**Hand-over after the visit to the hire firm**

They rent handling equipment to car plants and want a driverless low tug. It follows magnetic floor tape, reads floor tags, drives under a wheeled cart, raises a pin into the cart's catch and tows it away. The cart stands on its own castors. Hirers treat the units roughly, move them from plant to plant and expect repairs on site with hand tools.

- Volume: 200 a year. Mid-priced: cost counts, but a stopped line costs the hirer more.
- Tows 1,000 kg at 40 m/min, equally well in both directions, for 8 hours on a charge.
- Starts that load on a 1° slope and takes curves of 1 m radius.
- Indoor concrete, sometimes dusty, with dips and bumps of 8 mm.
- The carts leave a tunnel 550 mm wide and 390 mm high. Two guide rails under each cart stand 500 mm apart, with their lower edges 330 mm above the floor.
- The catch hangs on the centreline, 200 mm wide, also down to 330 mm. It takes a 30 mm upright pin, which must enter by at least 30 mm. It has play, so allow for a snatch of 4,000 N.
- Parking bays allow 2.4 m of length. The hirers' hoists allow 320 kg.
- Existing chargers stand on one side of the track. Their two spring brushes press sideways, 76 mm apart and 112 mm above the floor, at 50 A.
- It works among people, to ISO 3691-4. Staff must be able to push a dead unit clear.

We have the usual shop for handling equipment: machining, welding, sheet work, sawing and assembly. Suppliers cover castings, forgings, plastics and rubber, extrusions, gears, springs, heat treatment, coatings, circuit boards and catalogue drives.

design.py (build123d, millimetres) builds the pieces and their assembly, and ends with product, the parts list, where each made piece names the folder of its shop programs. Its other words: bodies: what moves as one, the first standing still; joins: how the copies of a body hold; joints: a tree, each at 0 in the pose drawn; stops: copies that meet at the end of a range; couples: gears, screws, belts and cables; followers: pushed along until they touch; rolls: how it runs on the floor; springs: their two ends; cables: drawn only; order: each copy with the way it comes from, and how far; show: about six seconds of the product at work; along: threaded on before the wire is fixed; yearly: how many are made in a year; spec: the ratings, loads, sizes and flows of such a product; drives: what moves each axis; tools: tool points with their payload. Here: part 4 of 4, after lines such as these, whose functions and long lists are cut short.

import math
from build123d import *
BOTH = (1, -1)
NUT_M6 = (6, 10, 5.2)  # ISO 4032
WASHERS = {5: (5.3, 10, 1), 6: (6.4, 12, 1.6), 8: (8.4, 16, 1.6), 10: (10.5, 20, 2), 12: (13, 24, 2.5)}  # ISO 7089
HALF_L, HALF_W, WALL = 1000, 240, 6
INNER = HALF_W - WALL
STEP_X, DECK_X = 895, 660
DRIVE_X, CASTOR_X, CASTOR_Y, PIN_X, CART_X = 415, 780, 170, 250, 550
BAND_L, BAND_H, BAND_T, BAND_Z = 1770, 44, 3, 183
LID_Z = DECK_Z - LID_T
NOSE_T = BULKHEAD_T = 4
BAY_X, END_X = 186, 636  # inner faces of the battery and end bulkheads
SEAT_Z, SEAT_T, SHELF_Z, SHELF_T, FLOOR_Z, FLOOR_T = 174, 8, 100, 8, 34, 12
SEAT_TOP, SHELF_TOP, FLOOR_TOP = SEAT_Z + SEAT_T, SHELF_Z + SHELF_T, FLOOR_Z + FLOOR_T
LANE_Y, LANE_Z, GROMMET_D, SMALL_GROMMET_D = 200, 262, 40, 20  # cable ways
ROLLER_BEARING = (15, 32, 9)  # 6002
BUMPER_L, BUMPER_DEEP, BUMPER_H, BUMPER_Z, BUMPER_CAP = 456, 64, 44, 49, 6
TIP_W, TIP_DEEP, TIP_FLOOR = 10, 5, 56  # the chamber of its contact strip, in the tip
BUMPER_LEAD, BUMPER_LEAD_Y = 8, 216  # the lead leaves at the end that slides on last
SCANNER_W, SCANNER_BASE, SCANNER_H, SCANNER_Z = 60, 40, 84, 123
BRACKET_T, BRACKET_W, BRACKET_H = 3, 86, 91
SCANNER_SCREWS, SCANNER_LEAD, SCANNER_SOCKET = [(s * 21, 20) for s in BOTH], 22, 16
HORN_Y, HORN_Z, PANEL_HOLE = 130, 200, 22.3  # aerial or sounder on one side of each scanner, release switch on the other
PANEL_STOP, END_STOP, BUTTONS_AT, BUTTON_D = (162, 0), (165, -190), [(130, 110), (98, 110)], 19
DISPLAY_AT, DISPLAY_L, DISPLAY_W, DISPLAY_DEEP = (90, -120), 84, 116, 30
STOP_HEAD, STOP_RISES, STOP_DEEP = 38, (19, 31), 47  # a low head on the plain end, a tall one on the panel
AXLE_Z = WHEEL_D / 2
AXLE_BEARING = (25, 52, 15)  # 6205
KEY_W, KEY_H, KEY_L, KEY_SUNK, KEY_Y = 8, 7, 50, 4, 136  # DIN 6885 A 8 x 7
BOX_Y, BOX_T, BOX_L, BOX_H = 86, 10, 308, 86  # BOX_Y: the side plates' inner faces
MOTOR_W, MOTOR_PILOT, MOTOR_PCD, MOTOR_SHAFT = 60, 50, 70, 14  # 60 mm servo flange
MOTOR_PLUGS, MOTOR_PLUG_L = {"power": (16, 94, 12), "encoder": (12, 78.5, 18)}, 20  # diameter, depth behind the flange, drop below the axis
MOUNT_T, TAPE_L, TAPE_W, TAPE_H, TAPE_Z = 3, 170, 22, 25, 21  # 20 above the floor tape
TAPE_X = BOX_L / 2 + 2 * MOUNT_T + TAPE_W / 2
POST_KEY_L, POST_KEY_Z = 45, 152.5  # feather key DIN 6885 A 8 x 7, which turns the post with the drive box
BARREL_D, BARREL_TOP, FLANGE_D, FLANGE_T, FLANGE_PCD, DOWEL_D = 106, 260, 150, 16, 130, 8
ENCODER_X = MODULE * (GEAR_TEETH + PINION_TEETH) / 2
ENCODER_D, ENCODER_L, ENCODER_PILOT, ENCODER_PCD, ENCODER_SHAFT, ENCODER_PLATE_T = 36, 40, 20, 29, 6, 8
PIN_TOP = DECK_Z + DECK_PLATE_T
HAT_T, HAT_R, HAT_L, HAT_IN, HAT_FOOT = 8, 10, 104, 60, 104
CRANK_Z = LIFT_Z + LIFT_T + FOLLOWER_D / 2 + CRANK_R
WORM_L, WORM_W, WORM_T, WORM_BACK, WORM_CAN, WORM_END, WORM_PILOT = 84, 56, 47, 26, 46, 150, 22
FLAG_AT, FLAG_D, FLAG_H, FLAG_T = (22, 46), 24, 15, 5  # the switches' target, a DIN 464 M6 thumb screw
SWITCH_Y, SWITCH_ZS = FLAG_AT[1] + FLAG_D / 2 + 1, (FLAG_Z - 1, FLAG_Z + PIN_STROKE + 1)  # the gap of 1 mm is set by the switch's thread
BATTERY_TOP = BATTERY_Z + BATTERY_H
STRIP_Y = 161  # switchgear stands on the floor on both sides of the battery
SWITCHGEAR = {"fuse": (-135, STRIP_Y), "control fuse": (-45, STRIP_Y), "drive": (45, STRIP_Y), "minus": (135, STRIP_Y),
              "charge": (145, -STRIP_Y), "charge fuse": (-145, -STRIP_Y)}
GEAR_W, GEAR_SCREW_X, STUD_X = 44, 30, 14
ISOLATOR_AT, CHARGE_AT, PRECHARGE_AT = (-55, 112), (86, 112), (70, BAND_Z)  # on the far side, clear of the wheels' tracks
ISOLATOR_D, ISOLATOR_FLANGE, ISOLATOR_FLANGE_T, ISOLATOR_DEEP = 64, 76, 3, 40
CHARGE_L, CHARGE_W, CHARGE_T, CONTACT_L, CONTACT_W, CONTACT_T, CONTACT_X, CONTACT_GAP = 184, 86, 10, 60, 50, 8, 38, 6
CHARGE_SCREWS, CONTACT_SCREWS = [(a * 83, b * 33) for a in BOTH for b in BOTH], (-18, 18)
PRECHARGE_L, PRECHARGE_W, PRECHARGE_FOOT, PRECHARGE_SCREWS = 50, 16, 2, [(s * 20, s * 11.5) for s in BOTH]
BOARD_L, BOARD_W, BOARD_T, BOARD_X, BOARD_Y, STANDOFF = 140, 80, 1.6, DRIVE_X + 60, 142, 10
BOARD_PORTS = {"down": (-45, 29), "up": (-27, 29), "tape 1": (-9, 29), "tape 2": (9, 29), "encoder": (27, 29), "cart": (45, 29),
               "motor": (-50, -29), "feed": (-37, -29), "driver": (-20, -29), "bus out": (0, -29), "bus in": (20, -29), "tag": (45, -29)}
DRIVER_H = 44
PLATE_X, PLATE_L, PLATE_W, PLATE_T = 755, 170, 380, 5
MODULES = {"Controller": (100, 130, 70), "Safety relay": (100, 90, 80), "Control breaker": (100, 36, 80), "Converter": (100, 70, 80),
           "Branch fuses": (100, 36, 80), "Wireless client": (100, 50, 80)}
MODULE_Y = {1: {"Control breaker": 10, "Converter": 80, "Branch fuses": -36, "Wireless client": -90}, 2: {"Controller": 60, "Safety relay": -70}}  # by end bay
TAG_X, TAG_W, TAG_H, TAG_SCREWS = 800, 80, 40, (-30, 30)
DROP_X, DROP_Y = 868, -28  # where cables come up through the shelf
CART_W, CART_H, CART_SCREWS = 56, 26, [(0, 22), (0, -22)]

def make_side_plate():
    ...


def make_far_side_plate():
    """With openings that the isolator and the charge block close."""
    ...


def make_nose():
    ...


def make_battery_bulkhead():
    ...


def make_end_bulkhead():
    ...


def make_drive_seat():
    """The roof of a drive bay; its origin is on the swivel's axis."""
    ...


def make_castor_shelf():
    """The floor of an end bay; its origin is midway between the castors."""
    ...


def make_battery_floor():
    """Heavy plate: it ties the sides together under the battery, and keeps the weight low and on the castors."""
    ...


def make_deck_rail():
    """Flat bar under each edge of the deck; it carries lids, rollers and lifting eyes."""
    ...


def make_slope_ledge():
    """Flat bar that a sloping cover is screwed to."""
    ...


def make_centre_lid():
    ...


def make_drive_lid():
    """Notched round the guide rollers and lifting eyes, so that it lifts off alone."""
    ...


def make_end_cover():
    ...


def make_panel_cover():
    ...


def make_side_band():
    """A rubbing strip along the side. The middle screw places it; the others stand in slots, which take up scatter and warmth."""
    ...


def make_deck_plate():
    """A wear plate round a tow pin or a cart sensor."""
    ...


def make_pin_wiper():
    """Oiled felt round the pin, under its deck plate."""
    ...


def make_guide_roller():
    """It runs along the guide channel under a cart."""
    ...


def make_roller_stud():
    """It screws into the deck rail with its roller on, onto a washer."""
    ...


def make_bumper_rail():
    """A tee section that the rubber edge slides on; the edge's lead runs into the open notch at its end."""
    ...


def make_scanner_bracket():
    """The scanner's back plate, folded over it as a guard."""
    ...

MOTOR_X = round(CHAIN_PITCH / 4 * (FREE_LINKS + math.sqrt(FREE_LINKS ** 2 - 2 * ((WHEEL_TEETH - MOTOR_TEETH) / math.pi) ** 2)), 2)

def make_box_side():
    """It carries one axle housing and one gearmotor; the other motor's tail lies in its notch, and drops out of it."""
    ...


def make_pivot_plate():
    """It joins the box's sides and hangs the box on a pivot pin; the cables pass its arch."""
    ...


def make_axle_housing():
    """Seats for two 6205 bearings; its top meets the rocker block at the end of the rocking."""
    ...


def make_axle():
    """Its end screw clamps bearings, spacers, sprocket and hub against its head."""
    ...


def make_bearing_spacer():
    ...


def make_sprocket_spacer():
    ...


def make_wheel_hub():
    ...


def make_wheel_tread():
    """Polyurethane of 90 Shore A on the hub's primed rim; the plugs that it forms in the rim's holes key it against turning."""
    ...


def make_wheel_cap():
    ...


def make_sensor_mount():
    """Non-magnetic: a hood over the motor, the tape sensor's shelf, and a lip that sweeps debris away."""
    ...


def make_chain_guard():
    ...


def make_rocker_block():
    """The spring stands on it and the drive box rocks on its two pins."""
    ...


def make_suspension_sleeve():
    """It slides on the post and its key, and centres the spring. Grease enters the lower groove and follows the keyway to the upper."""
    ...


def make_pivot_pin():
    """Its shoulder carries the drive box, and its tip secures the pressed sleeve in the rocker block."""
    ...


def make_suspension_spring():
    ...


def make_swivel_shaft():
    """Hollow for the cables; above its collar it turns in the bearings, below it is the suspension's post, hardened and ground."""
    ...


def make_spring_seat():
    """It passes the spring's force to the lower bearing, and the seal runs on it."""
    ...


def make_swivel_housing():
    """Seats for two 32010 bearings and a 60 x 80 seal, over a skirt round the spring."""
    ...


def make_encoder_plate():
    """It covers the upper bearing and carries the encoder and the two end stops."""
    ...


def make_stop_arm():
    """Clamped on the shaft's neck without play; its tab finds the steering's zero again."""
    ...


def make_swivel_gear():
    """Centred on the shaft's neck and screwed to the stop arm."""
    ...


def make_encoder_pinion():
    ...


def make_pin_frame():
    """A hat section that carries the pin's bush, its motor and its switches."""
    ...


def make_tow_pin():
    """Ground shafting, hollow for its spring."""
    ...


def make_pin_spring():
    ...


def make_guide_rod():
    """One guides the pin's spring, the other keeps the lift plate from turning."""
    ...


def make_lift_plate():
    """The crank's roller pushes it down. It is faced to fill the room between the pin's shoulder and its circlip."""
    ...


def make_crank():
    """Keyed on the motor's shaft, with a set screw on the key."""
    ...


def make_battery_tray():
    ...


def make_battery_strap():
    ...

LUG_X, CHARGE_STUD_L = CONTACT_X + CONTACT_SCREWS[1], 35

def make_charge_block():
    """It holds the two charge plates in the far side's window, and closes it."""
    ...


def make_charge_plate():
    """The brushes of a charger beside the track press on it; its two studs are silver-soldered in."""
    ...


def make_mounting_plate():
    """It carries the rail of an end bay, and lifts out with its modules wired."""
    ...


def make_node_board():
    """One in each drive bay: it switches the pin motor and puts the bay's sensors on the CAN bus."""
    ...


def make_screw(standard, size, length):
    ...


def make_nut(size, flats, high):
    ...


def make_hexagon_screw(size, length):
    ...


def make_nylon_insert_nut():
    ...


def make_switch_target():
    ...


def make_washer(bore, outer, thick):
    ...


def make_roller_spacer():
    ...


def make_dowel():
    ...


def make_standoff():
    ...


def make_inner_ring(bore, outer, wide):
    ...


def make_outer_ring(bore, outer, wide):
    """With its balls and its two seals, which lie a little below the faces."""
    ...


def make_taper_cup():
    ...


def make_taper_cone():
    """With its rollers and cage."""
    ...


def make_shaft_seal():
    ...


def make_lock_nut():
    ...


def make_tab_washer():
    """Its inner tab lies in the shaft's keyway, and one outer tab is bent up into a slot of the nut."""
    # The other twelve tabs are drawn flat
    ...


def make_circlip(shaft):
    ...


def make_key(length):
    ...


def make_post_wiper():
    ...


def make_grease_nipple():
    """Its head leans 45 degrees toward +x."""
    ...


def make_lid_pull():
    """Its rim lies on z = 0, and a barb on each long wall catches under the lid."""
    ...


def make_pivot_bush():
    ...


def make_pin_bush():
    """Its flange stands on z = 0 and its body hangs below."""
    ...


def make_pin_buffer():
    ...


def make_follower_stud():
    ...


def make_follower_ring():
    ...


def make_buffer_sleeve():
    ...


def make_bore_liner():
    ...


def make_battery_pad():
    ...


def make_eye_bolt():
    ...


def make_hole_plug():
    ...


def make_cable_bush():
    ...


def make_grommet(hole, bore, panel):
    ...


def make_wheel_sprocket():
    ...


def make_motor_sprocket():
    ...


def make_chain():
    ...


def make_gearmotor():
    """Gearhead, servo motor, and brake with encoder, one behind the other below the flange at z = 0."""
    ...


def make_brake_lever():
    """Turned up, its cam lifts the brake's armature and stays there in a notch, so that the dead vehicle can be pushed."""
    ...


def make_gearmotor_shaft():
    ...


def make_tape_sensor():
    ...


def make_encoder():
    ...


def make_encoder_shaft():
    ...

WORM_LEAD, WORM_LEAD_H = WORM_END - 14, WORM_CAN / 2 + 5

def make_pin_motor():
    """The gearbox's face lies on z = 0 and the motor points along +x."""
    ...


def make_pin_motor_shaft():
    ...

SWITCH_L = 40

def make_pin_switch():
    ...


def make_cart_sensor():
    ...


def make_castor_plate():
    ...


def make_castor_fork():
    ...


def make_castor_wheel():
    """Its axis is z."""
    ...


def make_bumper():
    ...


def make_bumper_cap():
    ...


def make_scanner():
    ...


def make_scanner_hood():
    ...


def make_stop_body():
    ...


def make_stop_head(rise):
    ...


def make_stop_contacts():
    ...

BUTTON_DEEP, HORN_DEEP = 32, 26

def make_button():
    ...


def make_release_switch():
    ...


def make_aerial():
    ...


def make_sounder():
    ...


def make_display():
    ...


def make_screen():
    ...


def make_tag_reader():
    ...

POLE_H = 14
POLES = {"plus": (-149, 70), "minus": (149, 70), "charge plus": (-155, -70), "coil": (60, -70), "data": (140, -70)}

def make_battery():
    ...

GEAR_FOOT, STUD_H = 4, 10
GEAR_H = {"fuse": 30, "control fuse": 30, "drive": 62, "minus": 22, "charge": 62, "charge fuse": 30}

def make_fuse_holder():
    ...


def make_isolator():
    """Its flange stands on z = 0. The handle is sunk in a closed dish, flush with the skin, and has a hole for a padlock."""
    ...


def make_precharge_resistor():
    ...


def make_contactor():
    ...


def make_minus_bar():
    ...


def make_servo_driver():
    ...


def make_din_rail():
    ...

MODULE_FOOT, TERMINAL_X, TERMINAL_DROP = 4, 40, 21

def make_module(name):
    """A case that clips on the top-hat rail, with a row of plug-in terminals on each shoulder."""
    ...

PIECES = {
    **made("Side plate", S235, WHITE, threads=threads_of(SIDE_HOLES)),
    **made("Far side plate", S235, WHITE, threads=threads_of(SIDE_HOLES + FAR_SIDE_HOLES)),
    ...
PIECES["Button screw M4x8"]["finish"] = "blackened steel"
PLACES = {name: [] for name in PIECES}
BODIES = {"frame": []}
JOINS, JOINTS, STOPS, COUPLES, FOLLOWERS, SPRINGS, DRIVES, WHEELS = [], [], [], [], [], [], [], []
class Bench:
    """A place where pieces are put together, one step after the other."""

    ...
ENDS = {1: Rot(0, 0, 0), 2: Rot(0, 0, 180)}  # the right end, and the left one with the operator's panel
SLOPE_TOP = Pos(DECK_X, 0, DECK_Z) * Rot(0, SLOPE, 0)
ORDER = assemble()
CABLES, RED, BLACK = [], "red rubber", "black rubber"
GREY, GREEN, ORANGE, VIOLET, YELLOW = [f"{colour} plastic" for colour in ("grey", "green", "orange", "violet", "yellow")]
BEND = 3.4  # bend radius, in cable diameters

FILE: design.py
def cable(d, finish, *corners):
    """A cable that runs straight between its corners and bends round them. A corner is a point of the frame, or (body, point)."""
    corners = [(c[0], Vector(c[1])) if isinstance(c[0], str) else ("frame", Vector(c)) for c in corners]
    ways = [(b - a).normalized() for (_, a), (_, b) in zip(corners, corners[1:])]
    through = [(*corners[0], ways[0])]
    for (body, p), a, b in zip(corners[1:], ways, ways[1:]):
        reach = BEND * d * math.tan(math.radians(a.get_angle(b)) / 2)
        through += [(body, p - a * reach, a), (body, p + b * reach, b)] if reach > 0.1 else [(body, p, a)]
    through.append((*corners[-1], ways[-1]))
    CABLES.append({"d": d, "finish": finish, "through": [[body, [round(v, 2) for v in p], [round(v, 3) for v in way]] for body, p, way in through]})


def over(spot, z):
    """Two corners: a cable comes along at height z and drops onto its socket."""
    return [(spot[0], spot[1], z), spot]


def out_of(spot, z):
    return over(spot, z)[::-1]


# Places in the bulkheads' grommets, across and up from their middles; cables that pass different bulkheads share a place
SIGNAL_LANES = {"ethernet": (0, 0), "battery": (10, 0), "stop": (5, 9), "bumper": (-5, 9), "scanner": (-10, 0), "bus": (-5, -9), "tag": (5, -9),
                "release": (0, 13), "pin 1": (10, 0), "pin 2": (11.5, 6.5)}
POWER_LANES = {"plus": (-5, -9), "minus": (5, -9), "coil": (-10, 0), "feed plus": (5, 9), "feed minus": (10, 0), "24 V": (-5, 9),
               "safety 24 V": (-11, 6.5), "torque off 1": (0, 0), "torque off 2": (-5, -9)}


def lane(name, x):
    (dy, dz), y = (SIGNAL_LANES[name], -LANE_Y) if name in SIGNAL_LANES else (POWER_LANES[name], LANE_Y)
    return (x, y + dy, LANE_Z + dz)


def riser(name, x, z):
    """Two corners: a cable comes along low at z and rises into its lane."""
    return [(x, lane(name, x)[1], z), lane(name, x)]


def port(s, name):
    return (s * (BOARD_X + BOARD_PORTS[name][0]), s * BOARD_PORTS[name][1] - BOARD_Y, SEAT_TOP + STANDOFF + BOARD_T)


def socket(s, x, row):
    return (s * (BOARD_X + x), BOARD_Y + 25 * row, SEAT_TOP + DRIVER_H)


def stud(job, side, dx=0, dy=0):
    return (SWITCHGEAR[job][0] + side * STUD_X + dx, SWITCHGEAR[job][1] + dy, FLOOR_TOP + GEAR_H[job] + STUD_H)


def on_wall(at, along, up, deep):
    """A point of something on the far side, deep inside it."""
    return (at[0] + along, INNER - deep, at[1] + up)

def terminal(name, row, y, dx=0):
    """On a module's inner (-1) or outer (1) shoulder, y and dx from its middle."""
    n, s = (1, 1) if name in MODULE_Y[1] else (2, -1)
    return (s * (PLATE_X + row * TERMINAL_X + dx), s * MODULE_Y[n][name] + y, SHELF_TOP + PLATE_T + MODULES[name][2] - TERMINAL_DROP)


def pole(name, y):
    """Two corners: out of a battery socket, and across to y."""
    x, at = POLES[name]
    return [(x, at + math.copysign(12, at), BATTERY_TOP + POLE_H / 2), (x, y, BATTERY_TOP + POLE_H / 2)]


def under_cover(n, spot, deep):
    """Two corners: out of the back of something on a sloping cover."""
    slope = Bench(ENDS[n] * SLOPE_TOP)
    return [slope.point((*spot, -deep)), slope.point((*spot, -deep - 22))]


def wire_drive_bay(n, s):
    x, box = s * DRIVE_X, f"rocker {n}"
    # The cables through the swivel are made for 360 degrees of twist a metre. They lie loose in its bore and are clamped only at their ends,
    # 0.45 m apart, which makes 200 degrees a metre; their bows under the lid take the suspension's travel.
    for e in BOTH:
        for plug, d, finish, bore, high, at in (("power", 10, ORANGE, (5.2, -5.5), 303, 21), ("encoder", 6, GREEN, (3.1, 4.5), 294, 7)):
            (_, deep, drop), bore = MOTOR_PLUGS[plug], (x + e * bore[0], bore[1])
            cable(d, finish, *out_of(socket(s, s * e * at - 25, -1), high), (*bore, high), (box, (*bore, AXLE_Z - drop)),
                  (box, (x + e * (MOTOR_X - MOTOR_W / 2 - MOTOR_PLUG_L), e * (deep - BOX_Y), AXLE_Z - drop)))
        bore, high, low = (x + e * 3, -13), 303, TAPE_Z + TAPE_H - 10
        cable(5, VIOLET, *out_of(port(s, "tape 2" if e == s else "tape 1"), high), (*bore, high), (box, (*bore, low)), (box, (x + e * (TAPE_X - TAPE_W / 2 - 10), 0, low)))
    gland, z = x + s * (ENCODER_X + ENCODER_D / 2 + 8), BARREL_TOP - ENCODER_L + 10
    cable(5, VIOLET, (gland, 0, z), (gland + s * 22, 0, z), (gland + s * 22, -40, z), (port(s, "encoder")[0], -80, z), *over(port(s, "encoder"), z - 8))
    cable(4, BLACK, *out_of((s * CART_X, 0, LID_Z - CART_H), 238), (s * CART_X, -90, 238), *over(port(s, "cart"), 215))
    cable(5, VIOLET, *out_of(port(s, "driver"), 247), (s * 565, port(s, "driver")[1] + 25, 247), (s * 565, 60, 247), *over(socket(s, 40, -1), 247))
    cable(6, GREY, *out_of((s * (PIN_X + WORM_LEAD), -s * (HAT_IN + HAT_T + WORM_T / 2), CRANK_Z + WORM_LEAD_H), 295), *over(port(s, "motor"), 295))
    switch, back, (down, up) = s * (PIN_X + FLAG_AT[0]), s * (SWITCH_Y + SWITCH_L), SWITCH_ZS
    lower = [(switch, back, down), (switch, s * 120, down), (s * 314, s * 120, down)]
    upper = [(switch, back, up), (switch, s * 140, up), (s * 328, s * 140, up)]
    if s > 0:  # across the bay, beside the pin unit
        cable(4, BLACK, *lower, (314, 120, 264), (314, -124, 264), *over(port(s, "down"), 264))
        cable(4, BLACK, *upper, (328, 140, 290), (328, -104, 290), (370, -104, 272), *over(port(s, "up"), 272))
    else:
        cable(4, BLACK, *lower, (-314, -120, 236), *over(port(s, "down"), 236))
        cable(4, BLACK, *upper, *over(port(s, "up"), up))
    drop, z = (s * DROP_X, s * DROP_Y - 3), SHELF_Z - TAG_H / 2
    cable(5, VIOLET, (s * (TAG_X + TAG_W / 2), drop[1], z), (*drop, z), (*drop, 130), (drop[0], lane("tag", 0)[1], 130), *riser("tag", s * 668, 130),
          lane("tag", s * 570), *over(port(s, "tag"), lane("tag", 0)[2] - 4))
    for name, job, side, finish, at in (("plus", "drive", 1, RED, -40), ("minus", "minus", -1, BLACK, -10)):
        start = stud(job, side, s * 3.6)
        cable(7, finish, *out_of(start, 170), lane(name, start[0]), lane(name, s * (BOARD_X + at - 50)), *over(socket(s, at, 1), lane(name, 0)[2]))
    name = f"torque off {n}"  # the two channels of the safe torque off, and the brakes' supply
    cable(6, YELLOW, *out_of(terminal("Safety relay", -1, 49 - 9 * n), 185 + 12 * n), lane(name, -690 + 12 * n), lane(name, s * (BOARD_X + 30) - 50), *over(socket(s, 30, 1), LANE_Z + 4 * s))
    name = f"pin {n}"  # the node board's own fused feed
    cable(5, GREY, *out_of(terminal("Branch fuses", -1, 9 * n - 23), 215 + 12 * n), lane(name, 670 + 8 * n), lane(name, port(s, "feed")[0] + 70), *over(port(s, "feed"), lane(name, 0)[2]))


def wire_battery_bay():
    isolator = {side: on_wall(ISOLATOR_AT, side * STUD_X, 7.5, ISOLATOR_DEEP + STUD_H / 2) for side in BOTH}
    cable(8, RED, *pole("plus", STRIP_Y), stud("fuse", -1))
    cable(8, RED, *out_of(stud("fuse", 1), 160), *over(isolator[-1], 160))
    cable(8, RED, *out_of(isolator[1], 160), *over(stud("drive", -1), 160))
    cable(6, RED, on_wall(ISOLATOR_AT, STUD_X, 0, ISOLATOR_DEEP + STUD_H), *over(stud("control fuse", 1, dy=-4), ISOLATOR_AT[1]))
    cable(8, BLACK, *pole("minus", STRIP_Y - 2), stud("minus", 1, dy=-2))
    # The control supply climbs the far wall behind the drive cables
    for name, start, finish, y, turn, climb in (("feed plus", stud("control fuse", -1, dy=-3), RED, 9, 190, (215, 250)), ("feed minus", stud("minus", 1, dy=5.5), BLACK, -9, 170, (215,))):
        wall = [(start[0], LANE_Y + 24, z) for z in climb]
        cable(6, finish, *out_of(start, turn), *wall, lane(name, start[0] + 14), lane(name, 741 - y), (741 - y, 60, 230), *over(terminal("Control breaker", -1, y), 215))
        cable(4, finish, *out_of(terminal("Control breaker", 1, 8 + y / 2), 200 - y), *over(terminal("Converter", 1, -y), 200 - y))
    cable(6, GREY, *out_of(terminal("Control breaker", 1, -6), 200), *over(terminal("Branch fuses", 1, -2), 200))
    # The precharge resistor bridges the drive contactor
    lugs = {side: on_wall(PRECHARGE_AT, side * (PRECHARGE_L / 2 + 10), 0, PRECHARGE_W / 2) for side in BOTH}
    cable(3, RED, lugs[-1], (10, *lugs[-1][1:]), (-20, 150, BAND_Z), *over(stud("control fuse", -1, dx=5, dy=2), 135))
    cable(3, RED, lugs[1], (120, *lugs[1][1:]), (120, 198, BAND_Z), (80, 198, 150), *over(stud("drive", 1, dy=6), 135))
    coil = (SWITCHGEAR["drive"][0], STRIP_Y - GEAR_W / 2, 85)
    cable(5, YELLOW, coil, (coil[0], 118, 85), (coil[0], 118, LANE_Z), lane("coil", 0), lane("coil", -680), (-690, 120, 235), *over(terminal("Safety relay", -1, 22), 205))
    # The charge plates are dead until the battery closes the charge contactor
    tips = {side: on_wall(CHARGE_AT, side * CONTACT_X + CONTACT_SCREWS[1], 3, CHARGE_STUD_L - CONTACT_T - 1) for side in BOTH}
    cable(7, RED, *pole("charge plus", -STRIP_Y), (POLES["charge plus"][0], -STRIP_Y, 210), *over(stud("charge fuse", -1), 150))
    cable(7, RED, *out_of(stud("charge fuse", 1), 200), *over(stud("charge", -1), 200))
    cable(7, RED, *out_of(stud("charge", 1), 170), (BAY_X - 8, -105, 170), (BAY_X - 8, 165, 170), *over(tips[1], 170))  # round the battery's end
    cable(7, BLACK, *out_of(stud("minus", -1, dy=6.5), 142), *over(tips[-1], 142))
    coil = (SWITCHGEAR["charge"][0], GEAR_W / 2 - STRIP_Y, 85)
    cable(4, GREY, *pole("coil", -118), (POLES["coil"][0], -118, 85), (coil[0], -118, 85), coil)
    cable(5, VIOLET, *pole("data", -150), lane("battery", POLES["data"][0]), lane("battery", -670), *over(terminal("Controller", -1, -40), 195))


def wire_end_bays():
    z = lane("bus", 0)[2]
    cable(6, VIOLET, *out_of(terminal("Controller", -1, -56), 190), lane("bus", -665), lane("bus", -560), (-500, -185, z - 16), *over(port(-1, "bus in"), z - 20))
    cable(6, VIOLET, *out_of(port(-1, "bus out"), z - 30), (-420, -165, z - 30), lane("bus", -340), lane("bus", 400), *over(port(1, "bus in"), z - 20))
    cable(6, GREY, *out_of(terminal("Converter", 1, 25), 228), (PLATE_X + 70, 40, 228), *over(terminal("Branch fuses", 1, 10, 6), 228))
    cable(6, GREY, *out_of(terminal("Branch fuses", -1, 4), 245), (690, 90, 245), lane("24 V", 685), lane("24 V", -700), (-690, 40, 245), (-680, -10, 215), *over(terminal("Controller", -1, 16), 190))
    cable(5, GREY, *out_of(terminal("Branch fuses", -1, 13), 225), (680, 90, 225), lane("safety 24 V", 672), lane("safety 24 V", -690), *over(terminal("Safety relay", -1, 13), 215))
    cable(5, GREY, *out_of(terminal("Branch fuses", 1, -11), 205), *over(terminal("Wireless client", 1, 6), 205))
    cable(6, GREEN, *out_of(terminal("Wireless client", -1, -10), 200), (690, -190, 225), lane("ethernet", 664), lane("ethernet", -682), *over(terminal("Controller", -1, -24), 205))
    cable(5, GREY, *out_of(terminal("Controller", -1, 45), 192), *over(terminal("Safety relay", -1, -38), 192))
    back = STEP_X - HORN_DEEP
    cable(3, BLACK, (back, HORN_Y, HORN_Z), (back - 30, HORN_Y, HORN_Z), (back - 30, -80, HORN_Z), *over(terminal("Wireless client", 1, -12), HORN_Z))
    cable(4, BLACK, (-back, -HORN_Y, HORN_Z), (20 - back, -HORN_Y, HORN_Z), *over(terminal("Controller", 1, -20), HORN_Z - 10))
    plug, lead = STEP_X + BRACKET_T - SCANNER_SOCKET, SCANNER_Z + SCANNER_LEAD
    edges = {s: [(s * (HALF_L + TIP_FLOOR), s * BUMPER_LEAD_Y, BUMPER_Z), (s * 950, s * BUMPER_LEAD_Y, BUMPER_Z), (s * 950, s * DROP_Y + 3, BUMPER_Z),
                 (s * DROP_X, s * DROP_Y + 3, BUMPER_Z)] for s in BOTH}
    far_end = {"scanner": (6, [(plug, 0, lead), (852, 0, lead), (852, lane("scanner", 0)[1], lead), *riser("scanner", 690, lead)]),
               "bumper": (5, [*edges[1], (DROP_X, DROP_Y + 3, 165), (DROP_X, lane("bumper", 0)[1], 165), *riser("bumper", 706, 165)]),
               "release": (5, [(back, -HORN_Y, HORN_Z), (back - 30, -HORN_Y, HORN_Z), (780, -160, 245), lane("release", 740)]),
               "stop": (5, [*under_cover(1, END_STOP, STOP_DEEP), *riser("stop", 722, 205)])}
    for k, (name, (d, start)) in enumerate(far_end.items()):  # along the whole vehicle, and across the controller
        x, high = -724 + 10 * k, 250 - 7 * k
        cable(d, YELLOW, *start, lane(name, x), (x, -60, high), *over(terminal("Safety relay", -1, 2 - 10 * k), high - 10))
    cable(6, YELLOW, (-plug, 0, lead), (-850, 0, lead), (-850, 0, 205), *over(terminal("Safety relay", 1, -20), 205))
    cable(5, YELLOW, *edges[-1], (-DROP_X, 3 - DROP_Y, 215), *over(terminal("Safety relay", 1, 0), 215))
    cable(5, YELLOW, (-back, HORN_Y, HORN_Z), (20 - back, HORN_Y, HORN_Z), *over(terminal("Safety relay", 1, 30), HORN_Z))
    cable(5, YELLOW, *under_cover(2, PANEL_STOP, STOP_DEEP), *over(terminal("Safety relay", 1, -36), 195))
    cable(5, GREY, *under_cover(2, DISPLAY_AT, DISPLAY_DEEP), (-765, 40, 215), *over(terminal("Controller", 1, 45), 190))
    for spot, y in zip(BUTTONS_AT, (-56, -40)):
        cable(4, GREY, *under_cover(2, spot, BUTTON_DEEP), *over(terminal("Controller", 1, y), 190))


wire_drive_bay(1, 1)
wire_drive_bay(2, -1)
wire_battery_bay()
wire_end_bays()


def copies(name, piece):
    return [place * piece for place in PLACES[name]]


if __name__ == "__main__":
    assembly = Compound(children=[
        *copies("Side plate", make_side_plate()),  # Side plate
        *copies("Far side plate", make_far_side_plate()),  # Far side plate
        *copies("Nose", make_nose()),  # Nose
        *copies("Battery bulkhead", make_battery_bulkhead()),  # Battery bulkhead
        *copies("End bulkhead", make_end_bulkhead()),  # End bulkhead
        *copies("Drive seat", make_drive_seat()),  # Drive seat
        *copies("Castor shelf", make_castor_shelf()),  # Castor shelf
        *copies("Battery floor", make_battery_floor()),  # Battery floor
        *copies("Deck rail", make_deck_rail()),  # Deck rail
        *copies("Slope ledge", make_slope_ledge()),  # Slope ledge
        *copies("Centre lid", make_centre_lid()),  # Centre lid
        *copies("Drive lid", make_drive_lid()),  # Drive lid
        *copies("End cover", make_end_cover()),  # End cover
        *copies("Panel cover", make_panel_cover()),  # Panel cover
        *copies("Side band", make_side_band()),  # Side band
        *copies("Deck plate", make_deck_plate()),  # Deck plate
        *copies("Pin wiper", make_pin_wiper()),  # Pin wiper
        *copies("Guide roller", make_guide_roller()),  # Guide roller
        *copies("Roller stud", make_roller_stud()),  # Roller stud
        *copies("Bumper rail", make_bumper_rail()),  # Bumper rail
        *copies("Scanner bracket", make_scanner_bracket()),  # Scanner bracket
        *copies("Box side", make_box_side()),  # Box side
        *copies("Pivot plate", make_pivot_plate()),  # Pivot plate
        *copies("Axle housing", make_axle_housing()),  # Axle housing
        *copies("Axle", make_axle()),  # Axle
        *copies("Bearing spacer", make_bearing_spacer()),  # Bearing spacer
        *copies("Sprocket spacer", make_sprocket_spacer()),  # Sprocket spacer
        *copies("Wheel hub", make_wheel_hub()),  # Wheel hub
        *copies("Wheel tread", make_wheel_tread()),  # Wheel tread
        *copies("Wheel cap", make_wheel_cap()),  # Wheel cap
        *copies("Sensor mount", make_sensor_mount()),  # Sensor mount
        *copies("Chain guard", make_chain_guard()),  # Chain guard
        *copies("Rocker block", make_rocker_block()),  # Rocker block
        *copies("Suspension sleeve", make_suspension_sleeve()),  # Suspension sleeve
        *copies("Pivot pin", make_pivot_pin()),  # Pivot pin
        *copies("Suspension spring", make_suspension_spring()),  # Suspension spring
        *copies("Swivel shaft", make_swivel_shaft()),  # Swivel shaft
        *copies("Spring seat", make_spring_seat()),  # Spring seat
        *copies("Swivel housing", make_swivel_housing()),  # Swivel housing
        *copies("Encoder plate", make_encoder_plate()),  # Encoder plate
        *copies("Stop arm", make_stop_arm()),  # Stop arm
        *copies("Swivel gear", make_swivel_gear()),  # Swivel gear
        *copies("Encoder pinion", make_encoder_pinion()),  # Encoder pinion
        *copies("Pin frame", make_pin_frame()),  # Pin frame
        *copies("Tow pin", make_tow_pin()),  # Tow pin
        *copies("Pin spring", make_pin_spring()),  # Pin spring
        *copies("Guide rod", make_guide_rod()),  # Guide rod
        *copies("Lift plate", make_lift_plate()),  # Lift plate
        *copies("Crank", make_crank()),  # Crank
        *copies("Battery tray", make_battery_tray()),  # Battery tray
        *copies("Battery strap", make_battery_strap()),  # Battery strap
        *copies("Charge block", make_charge_block()),  # Charge block
        *copies("Charge plate", make_charge_plate()),  # Charge plate
        *copies("Mounting plate", make_mounting_plate()),  # Mounting plate
        *copies("Node board", make_node_board()),  # Node board
        *copies("Gearmotor", make_gearmotor()),  # Gearmotor
        *copies("Gearmotor shaft", make_gearmotor_shaft()),  # Gearmotor shaft
        *copies("Brake lever", make_brake_lever()),  # Brake lever
        *copies("Wheel sprocket", make_wheel_sprocket()),  # Wheel sprocket
        *copies("Motor sprocket", make_motor_sprocket()),  # Motor sprocket
        *copies("Chain", make_chain()),  # Chain
        *copies("Axle key", make_key(KEY_L)),  # Axle key
        *copies("Post key", make_key(POST_KEY_L)),  # Post key
        *copies("Post wiper", make_post_wiper()),  # Post wiper
        *copies("Grease nipple", make_grease_nipple()),  # Grease nipple
        *copies("Axle bearing inner ring", make_inner_ring(*AXLE_BEARING)),  # Axle bearing inner ring
        *copies("Axle bearing outer ring", make_outer_ring(*AXLE_BEARING)),  # Axle bearing outer ring
        *copies("Roller bearing inner ring", make_inner_ring(*ROLLER_BEARING)),  # Roller bearing inner ring
        *copies("Roller bearing outer ring", make_outer_ring(*ROLLER_BEARING)),  # Roller bearing outer ring
        *copies("Roller spacer", make_roller_spacer()),  # Roller spacer
        *copies("Swivel bearing cup", make_taper_cup()),  # Swivel bearing cup
        *copies("Swivel bearing cone", make_taper_cone()),  # Swivel bearing cone
        *copies("Swivel seal", make_shaft_seal()),  # Swivel seal
        *copies("Bearing lock nut", make_lock_nut()),  # Bearing lock nut
        *copies("Tab washer", make_tab_washer()),  # Tab washer
        *copies("Pivot bush", make_pivot_bush()),  # Pivot bush
        *copies("Buffer sleeve", make_buffer_sleeve()),  # Buffer sleeve
        *copies("Bore liner", make_bore_liner()),  # Bore liner
        *copies("Encoder", make_encoder()),  # Encoder
        *copies("Encoder shaft", make_encoder_shaft()),  # Encoder shaft
        *copies("Tape sensor", make_tape_sensor()),  # Tape sensor
        *copies("Pin bush", make_pin_bush()),  # Pin bush
        *copies("Pin buffer", make_pin_buffer()),  # Pin buffer
        *copies("Pin motor", make_pin_motor()),  # Pin motor
        *copies("Pin motor shaft", make_pin_motor_shaft()),  # Pin motor shaft
        *copies("Follower stud", make_follower_stud()),  # Follower stud
        *copies("Follower ring", make_follower_ring()),  # Follower ring
        *copies("Pin switch", make_pin_switch()),  # Pin switch
        *copies("Switch nut", make_nut(8, 13, 4)),  # Switch nut
        *copies("Switch target", make_switch_target()),  # Switch target
        *copies("Cart sensor", make_cart_sensor()),  # Cart sensor
        *copies("Castor plate", make_castor_plate()),  # Castor plate
        *copies("Castor fork", make_castor_fork()),  # Castor fork
        *copies("Castor wheel", make_castor_wheel()),  # Castor wheel
        *copies("Bumper", make_bumper()),  # Bumper
        *copies("Bumper cap", make_bumper_cap()),  # Bumper cap
        *copies("Scanner", make_scanner()),  # Scanner
        *copies("Scanner hood", make_scanner_hood()),  # Scanner hood
        *copies("Stop button", make_stop_body()),  # Stop button
        *copies("Low stop head", make_stop_head(STOP_RISES[0])),  # Low stop head
        *copies("Tall stop head", make_stop_head(STOP_RISES[1])),  # Tall stop head
        *copies("Stop button contacts", make_stop_contacts()),  # Stop button contacts
        *copies("Panel nut", make_nut(22, 27, 6)),  # Panel nut
        *copies("Push button", make_button()),  # Push button
        *copies("Button nut", make_nut(BUTTON_D, 22, 3)),  # Button nut
        *copies("Display", make_display()),  # Display
        *copies("Display screen", make_screen()),  # Display screen
        *copies("Aerial", make_aerial()),  # Aerial
        *copies("Sounder", make_sounder()),  # Sounder
        *copies("Release switch", make_release_switch()),  # Release switch
        *copies("Lid pull", make_lid_pull()),  # Lid pull
        *copies("Tag reader", make_tag_reader()),  # Tag reader
        *copies("Lifting eye", make_eye_bolt()),  # Lifting eye
        *copies("Hole plug", make_hole_plug()),  # Hole plug
        *copies("Cable bush", make_cable_bush()),  # Cable bush
        *copies("Bulkhead grommet", make_grommet(GROMMET_D, 32, BULKHEAD_T)),  # Bulkhead grommet
        *copies("Shelf grommet", make_grommet(SMALL_GROMMET_D, 15, SHELF_T)),  # Shelf grommet
        *copies("Battery", make_battery()),  # Battery
        *copies("Battery pad", make_battery_pad()),  # Battery pad
        *copies("Fuse holder", make_fuse_holder()),  # Fuse holder
        *copies("Control fuse holder", make_fuse_holder()),  # Control fuse holder
        *copies("Charge fuse holder", make_fuse_holder()),  # Charge fuse holder
        *copies("Charge stud", make_screw("ISO10642", 6, CHARGE_STUD_L)),  # Charge stud
        *copies("Isolator", make_isolator()),  # Isolator
        *copies("Precharge resistor", make_precharge_resistor()),  # Precharge resistor
        *copies("Contactor", make_contactor()),  # Contactor
        *copies("Minus bar", make_minus_bar()),  # Minus bar
        *copies("Servo driver", make_servo_driver()),  # Servo driver
        *copies("Top hat rail", make_din_rail()),  # Top hat rail
        *copies("Controller", make_module("Controller")),  # Controller
        *copies("Safety relay", make_module("Safety relay")),  # Safety relay
        *copies("Control breaker", make_module("Control breaker")),  # Control breaker
        *copies("Converter", make_module("Converter")),  # Converter
        *copies("Branch fuses", make_module("Branch fuses")),  # Branch fuses
        *copies("Wireless client", make_module("Wireless client")),  # Wireless client
        *copies("Standoff", make_standoff()),  # Standoff
        *copies("Circlip 15", make_circlip(15)),  # Circlip 15
        *copies("Circlip 25", make_circlip(25)),  # Circlip 25
        *copies("Circlip 50", make_circlip(50)),  # Circlip 50
        *copies("Dowel", make_dowel()),  # Dowel
        *copies("Nut M6", make_nut(*NUT_M6)),  # Nut M6
        *copies("Nylon insert nut", make_nylon_insert_nut()),  # Nylon insert nut
        *copies("Washer M5", make_washer(*WASHERS[5])),  # Washer M5
        *copies("Washer M6", make_washer(*WASHERS[6])),  # Washer M6
        *copies("Washer M8", make_washer(*WASHERS[8])),  # Washer M8
        *copies("Washer M10", make_washer(*WASHERS[10])),  # Washer M10
        *copies("Washer M12", make_washer(*WASHERS[12])),  # Washer M12
        *copies("Cap screw M4x10", make_screw("ISO4762", 4, 10)),  # Cap screw M4x10
        *copies("Cap screw M5x10", make_screw("ISO4762", 5, 10)),  # Cap screw M5x10
        *copies("Cap screw M5x16", make_screw("ISO4762", 5, 16)),  # Cap screw M5x16
        *copies("Cap screw M5x55", make_screw("ISO4762", 5, 55)),  # Cap screw M5x55
        *copies("Cap screw M6x12", make_screw("ISO4762", 6, 12)),  # Cap screw M6x12
        *copies("Cap screw M6x25", make_screw("ISO4762", 6, 25)),  # Cap screw M6x25
        *copies("Cap screw M8x8", make_screw("ISO4762", 8, 8)),  # Cap screw M8x8
        *copies("Cap screw M8x12", make_screw("ISO4762", 8, 12)),  # Cap screw M8x12
        *copies("Cap screw M10x25", make_screw("ISO4762", 10, 25)),  # Cap screw M10x25
        *copies("Hexagon screw M5x20", make_hexagon_screw(5, 20)),  # Hexagon screw M5x20
        *copies("Hexagon screw M8x20", make_hexagon_screw(8, 20)),  # Hexagon screw M8x20
        *copies("Button screw M3x6", make_screw("ISO7380", 3, 6)),  # Button screw M3x6
        *copies("Button screw M3x12", make_screw("ISO7380", 3, 12)),  # Button screw M3x12
        *copies("Button screw M4x6", make_screw("ISO7380", 4, 6)),  # Button screw M4x6
        *copies("Button screw M4x8", make_screw("ISO7380", 4, 8)),  # Button screw M4x8
        *copies("Button screw M4x10", make_screw("ISO7380", 4, 10)),  # Button screw M4x10
        *copies("Button screw M5x10", make_screw("ISO7380", 5, 10)),  # Button screw M5x10
        *copies("Button screw M5x12", make_screw("ISO7380", 5, 12)),  # Button screw M5x12
        *copies("Button screw M6x20", make_screw("ISO7380", 6, 20)),  # Button screw M6x20
        *copies("Countersunk screw M4x10", make_screw("ISO10642", 4, 10)),  # Countersunk screw M4x10
        *copies("Countersunk screw M4x12", make_screw("ISO10642", 4, 12)),  # Countersunk screw M4x12
        *copies("Countersunk screw M4x16", make_screw("ISO10642", 4, 16)),  # Countersunk screw M4x16
        *copies("Countersunk screw M6x20", make_screw("ISO10642", 6, 20)),  # Countersunk screw M6x20
        *copies("Countersunk screw M8x20", make_screw("ISO10642", 8, 20)),  # Countersunk screw M8x20
        *copies("Set screw M3x8", make_screw("ISO4026", 3, 8)),  # Set screw M3x8
        *copies("Set screw M5x8", make_screw("ISO4026", 5, 8)),  # Set screw M5x8
    ])

product = {
    "name": "Two-way tunnel AGV, 1000 kg",
    "yearly": 200,
    "pieces": PIECES,
    "bodies": BODIES,
    "joins": JOINS,
    "joints": JOINTS,
    "stops": STOPS,
    "couples": COUPLES,
    "followers": FOLLOWERS,
    "springs": SPRINGS,
    "drives": DRIVES,
    # Either pin tows the whole payload, which stands on the cart's own castors and not on the vehicle
    "tools": [{"on": f"Pin bush-{n}", "at": [s * PIN_X, 0, PIN_TOP], "payload_kg": 1000} for n, s in ((1, 1), (2, -1))],
    "rolls": {"along": [1, 0, 0], "wheels": WHEELS},
    # Rails
    #   25.6 V, 100 A: battery > 80 A fuse > isolator (16 mm2), return by the minus bar.
    #   Drive rail, 25.6 V, 2 x 24 A (2 x 60 A peak): isolator > drive contactor > both servo drivers (10 mm2).
    #     A resistor of 22 ohm from the control fuse keeps the drivers' capacitors charged, so that the contactor closes without inrush.
    #   Control rail, 25.6 V, 11 A: isolator > 30 A control fuse beside it (6 mm2) > 16 A breaker > converter, and the branch fuses of the pin motors.
    #   24 V, 10 A: converter > branch fuses > controller with the node boards' bus (3 A), safety relay with the brakes (5 A), wireless client (2 A).
    #   Charge rail, 29.2 V, 50 A: charge plates > charge contactor, which the battery's BMS closes > 63 A fuse > battery (10 mm2), return by the minus bar.
    # Loads and inputs
    #   Four gearmotors, 11 A (30 A peak): their bay's servo driver, down the swivel; phases and brake by an orange cable, encoder by a green one.
    #   Two pin motors, 3.5 A (12 A stalled): 7.5 A branch fuse > grey cable (1.5 mm2) > 5 A fuse, 16 A relay, shunt and its amplifier on their bay's node board,
    #     which switches off above 5.5 A; a freewheel diode lies across the motor.
    #   Pin switches and cart sensors: inputs of the node board, by black cables. A crank runs on for 0.35 s after the upper switch, to its top.
    #   Tape sensors, swivel encoders, tag readers and servo drivers: the node board's CAN ports, by violet cables.
    #   Node boards and BMS: the controller's CAN bus with 24 V, by violet cables; a jumper on the last board terminates it.
    #   Wireless client: Ethernet, and a coaxial lead to its aerial.
    #   Display, start and reset buttons, sounder: the controller.
    # Safety circuit, by yellow cables
    #   Inputs of the safety relay, on two channels each: both scanners, both bumpers, both stop buttons, both release switches.
    #   Outputs to each servo driver: both channels of safe torque off, the brakes' only supply, the supply of the pin relay's coil
    #     (passed on in the violet cable), and 24 V for the driver's logic. A stop cuts all but the last: the motors coast without feeding back,
    #     and the brakes close. The drive contactor opens 1 s later as a second way of cutting off, and its mirror contact is checked before a reset.
    #     The protective field is set to 1.5 m. The warning field of 3 m slows it to 6 m/min, from which it stops in 42 mm at worst, within the bumper's 44 mm.
    #   A release switch holds the torque off but feeds the brakes and the pin relays, even with a bumper pressed: the pins go down, and the
    #     vehicle can be pushed. Without any power, the four brake levers are turned through the wheel arches.
    "cables": CABLES,
    "order": ORDER,
    "show": [
        {"move": {"roll": 500}, "seconds": 0.9},
        {"move": {"crank 1": 180, "crank 2": 180}, "seconds": 1.5},
        {"move": {"roll": 0}, "seconds": 0.9},
        {"move": {"crank 1": 360, "crank 2": 360}, "seconds": 1.5},
        {"move": {"swivel 1": 90, "swivel 2": 90}, "seconds": 0.9},
        {"move": {"swivel 1": 0, "swivel 2": 0}, "seconds": 0.9},
    ],
    "spec": {
        "size": [2 * (HALF_L + BUMPER_DEEP + 1), 2 * (HALF_W + BAND_T), LID_Z + 36],
        "grams": 250000,
        "volts": 25.6,
        "run_hours": 8,
        "loads": [*[{"on": f"Tow pin-{n}", "newtons": 4000, "way": [-1, 0, 0], "at": [s * PIN_X, 0, PIN_TOP]} for n, s in ((1, 1), (2, -1))],
                  {"joint": "swivel 1", "newton_metres": 96}],
    },
}
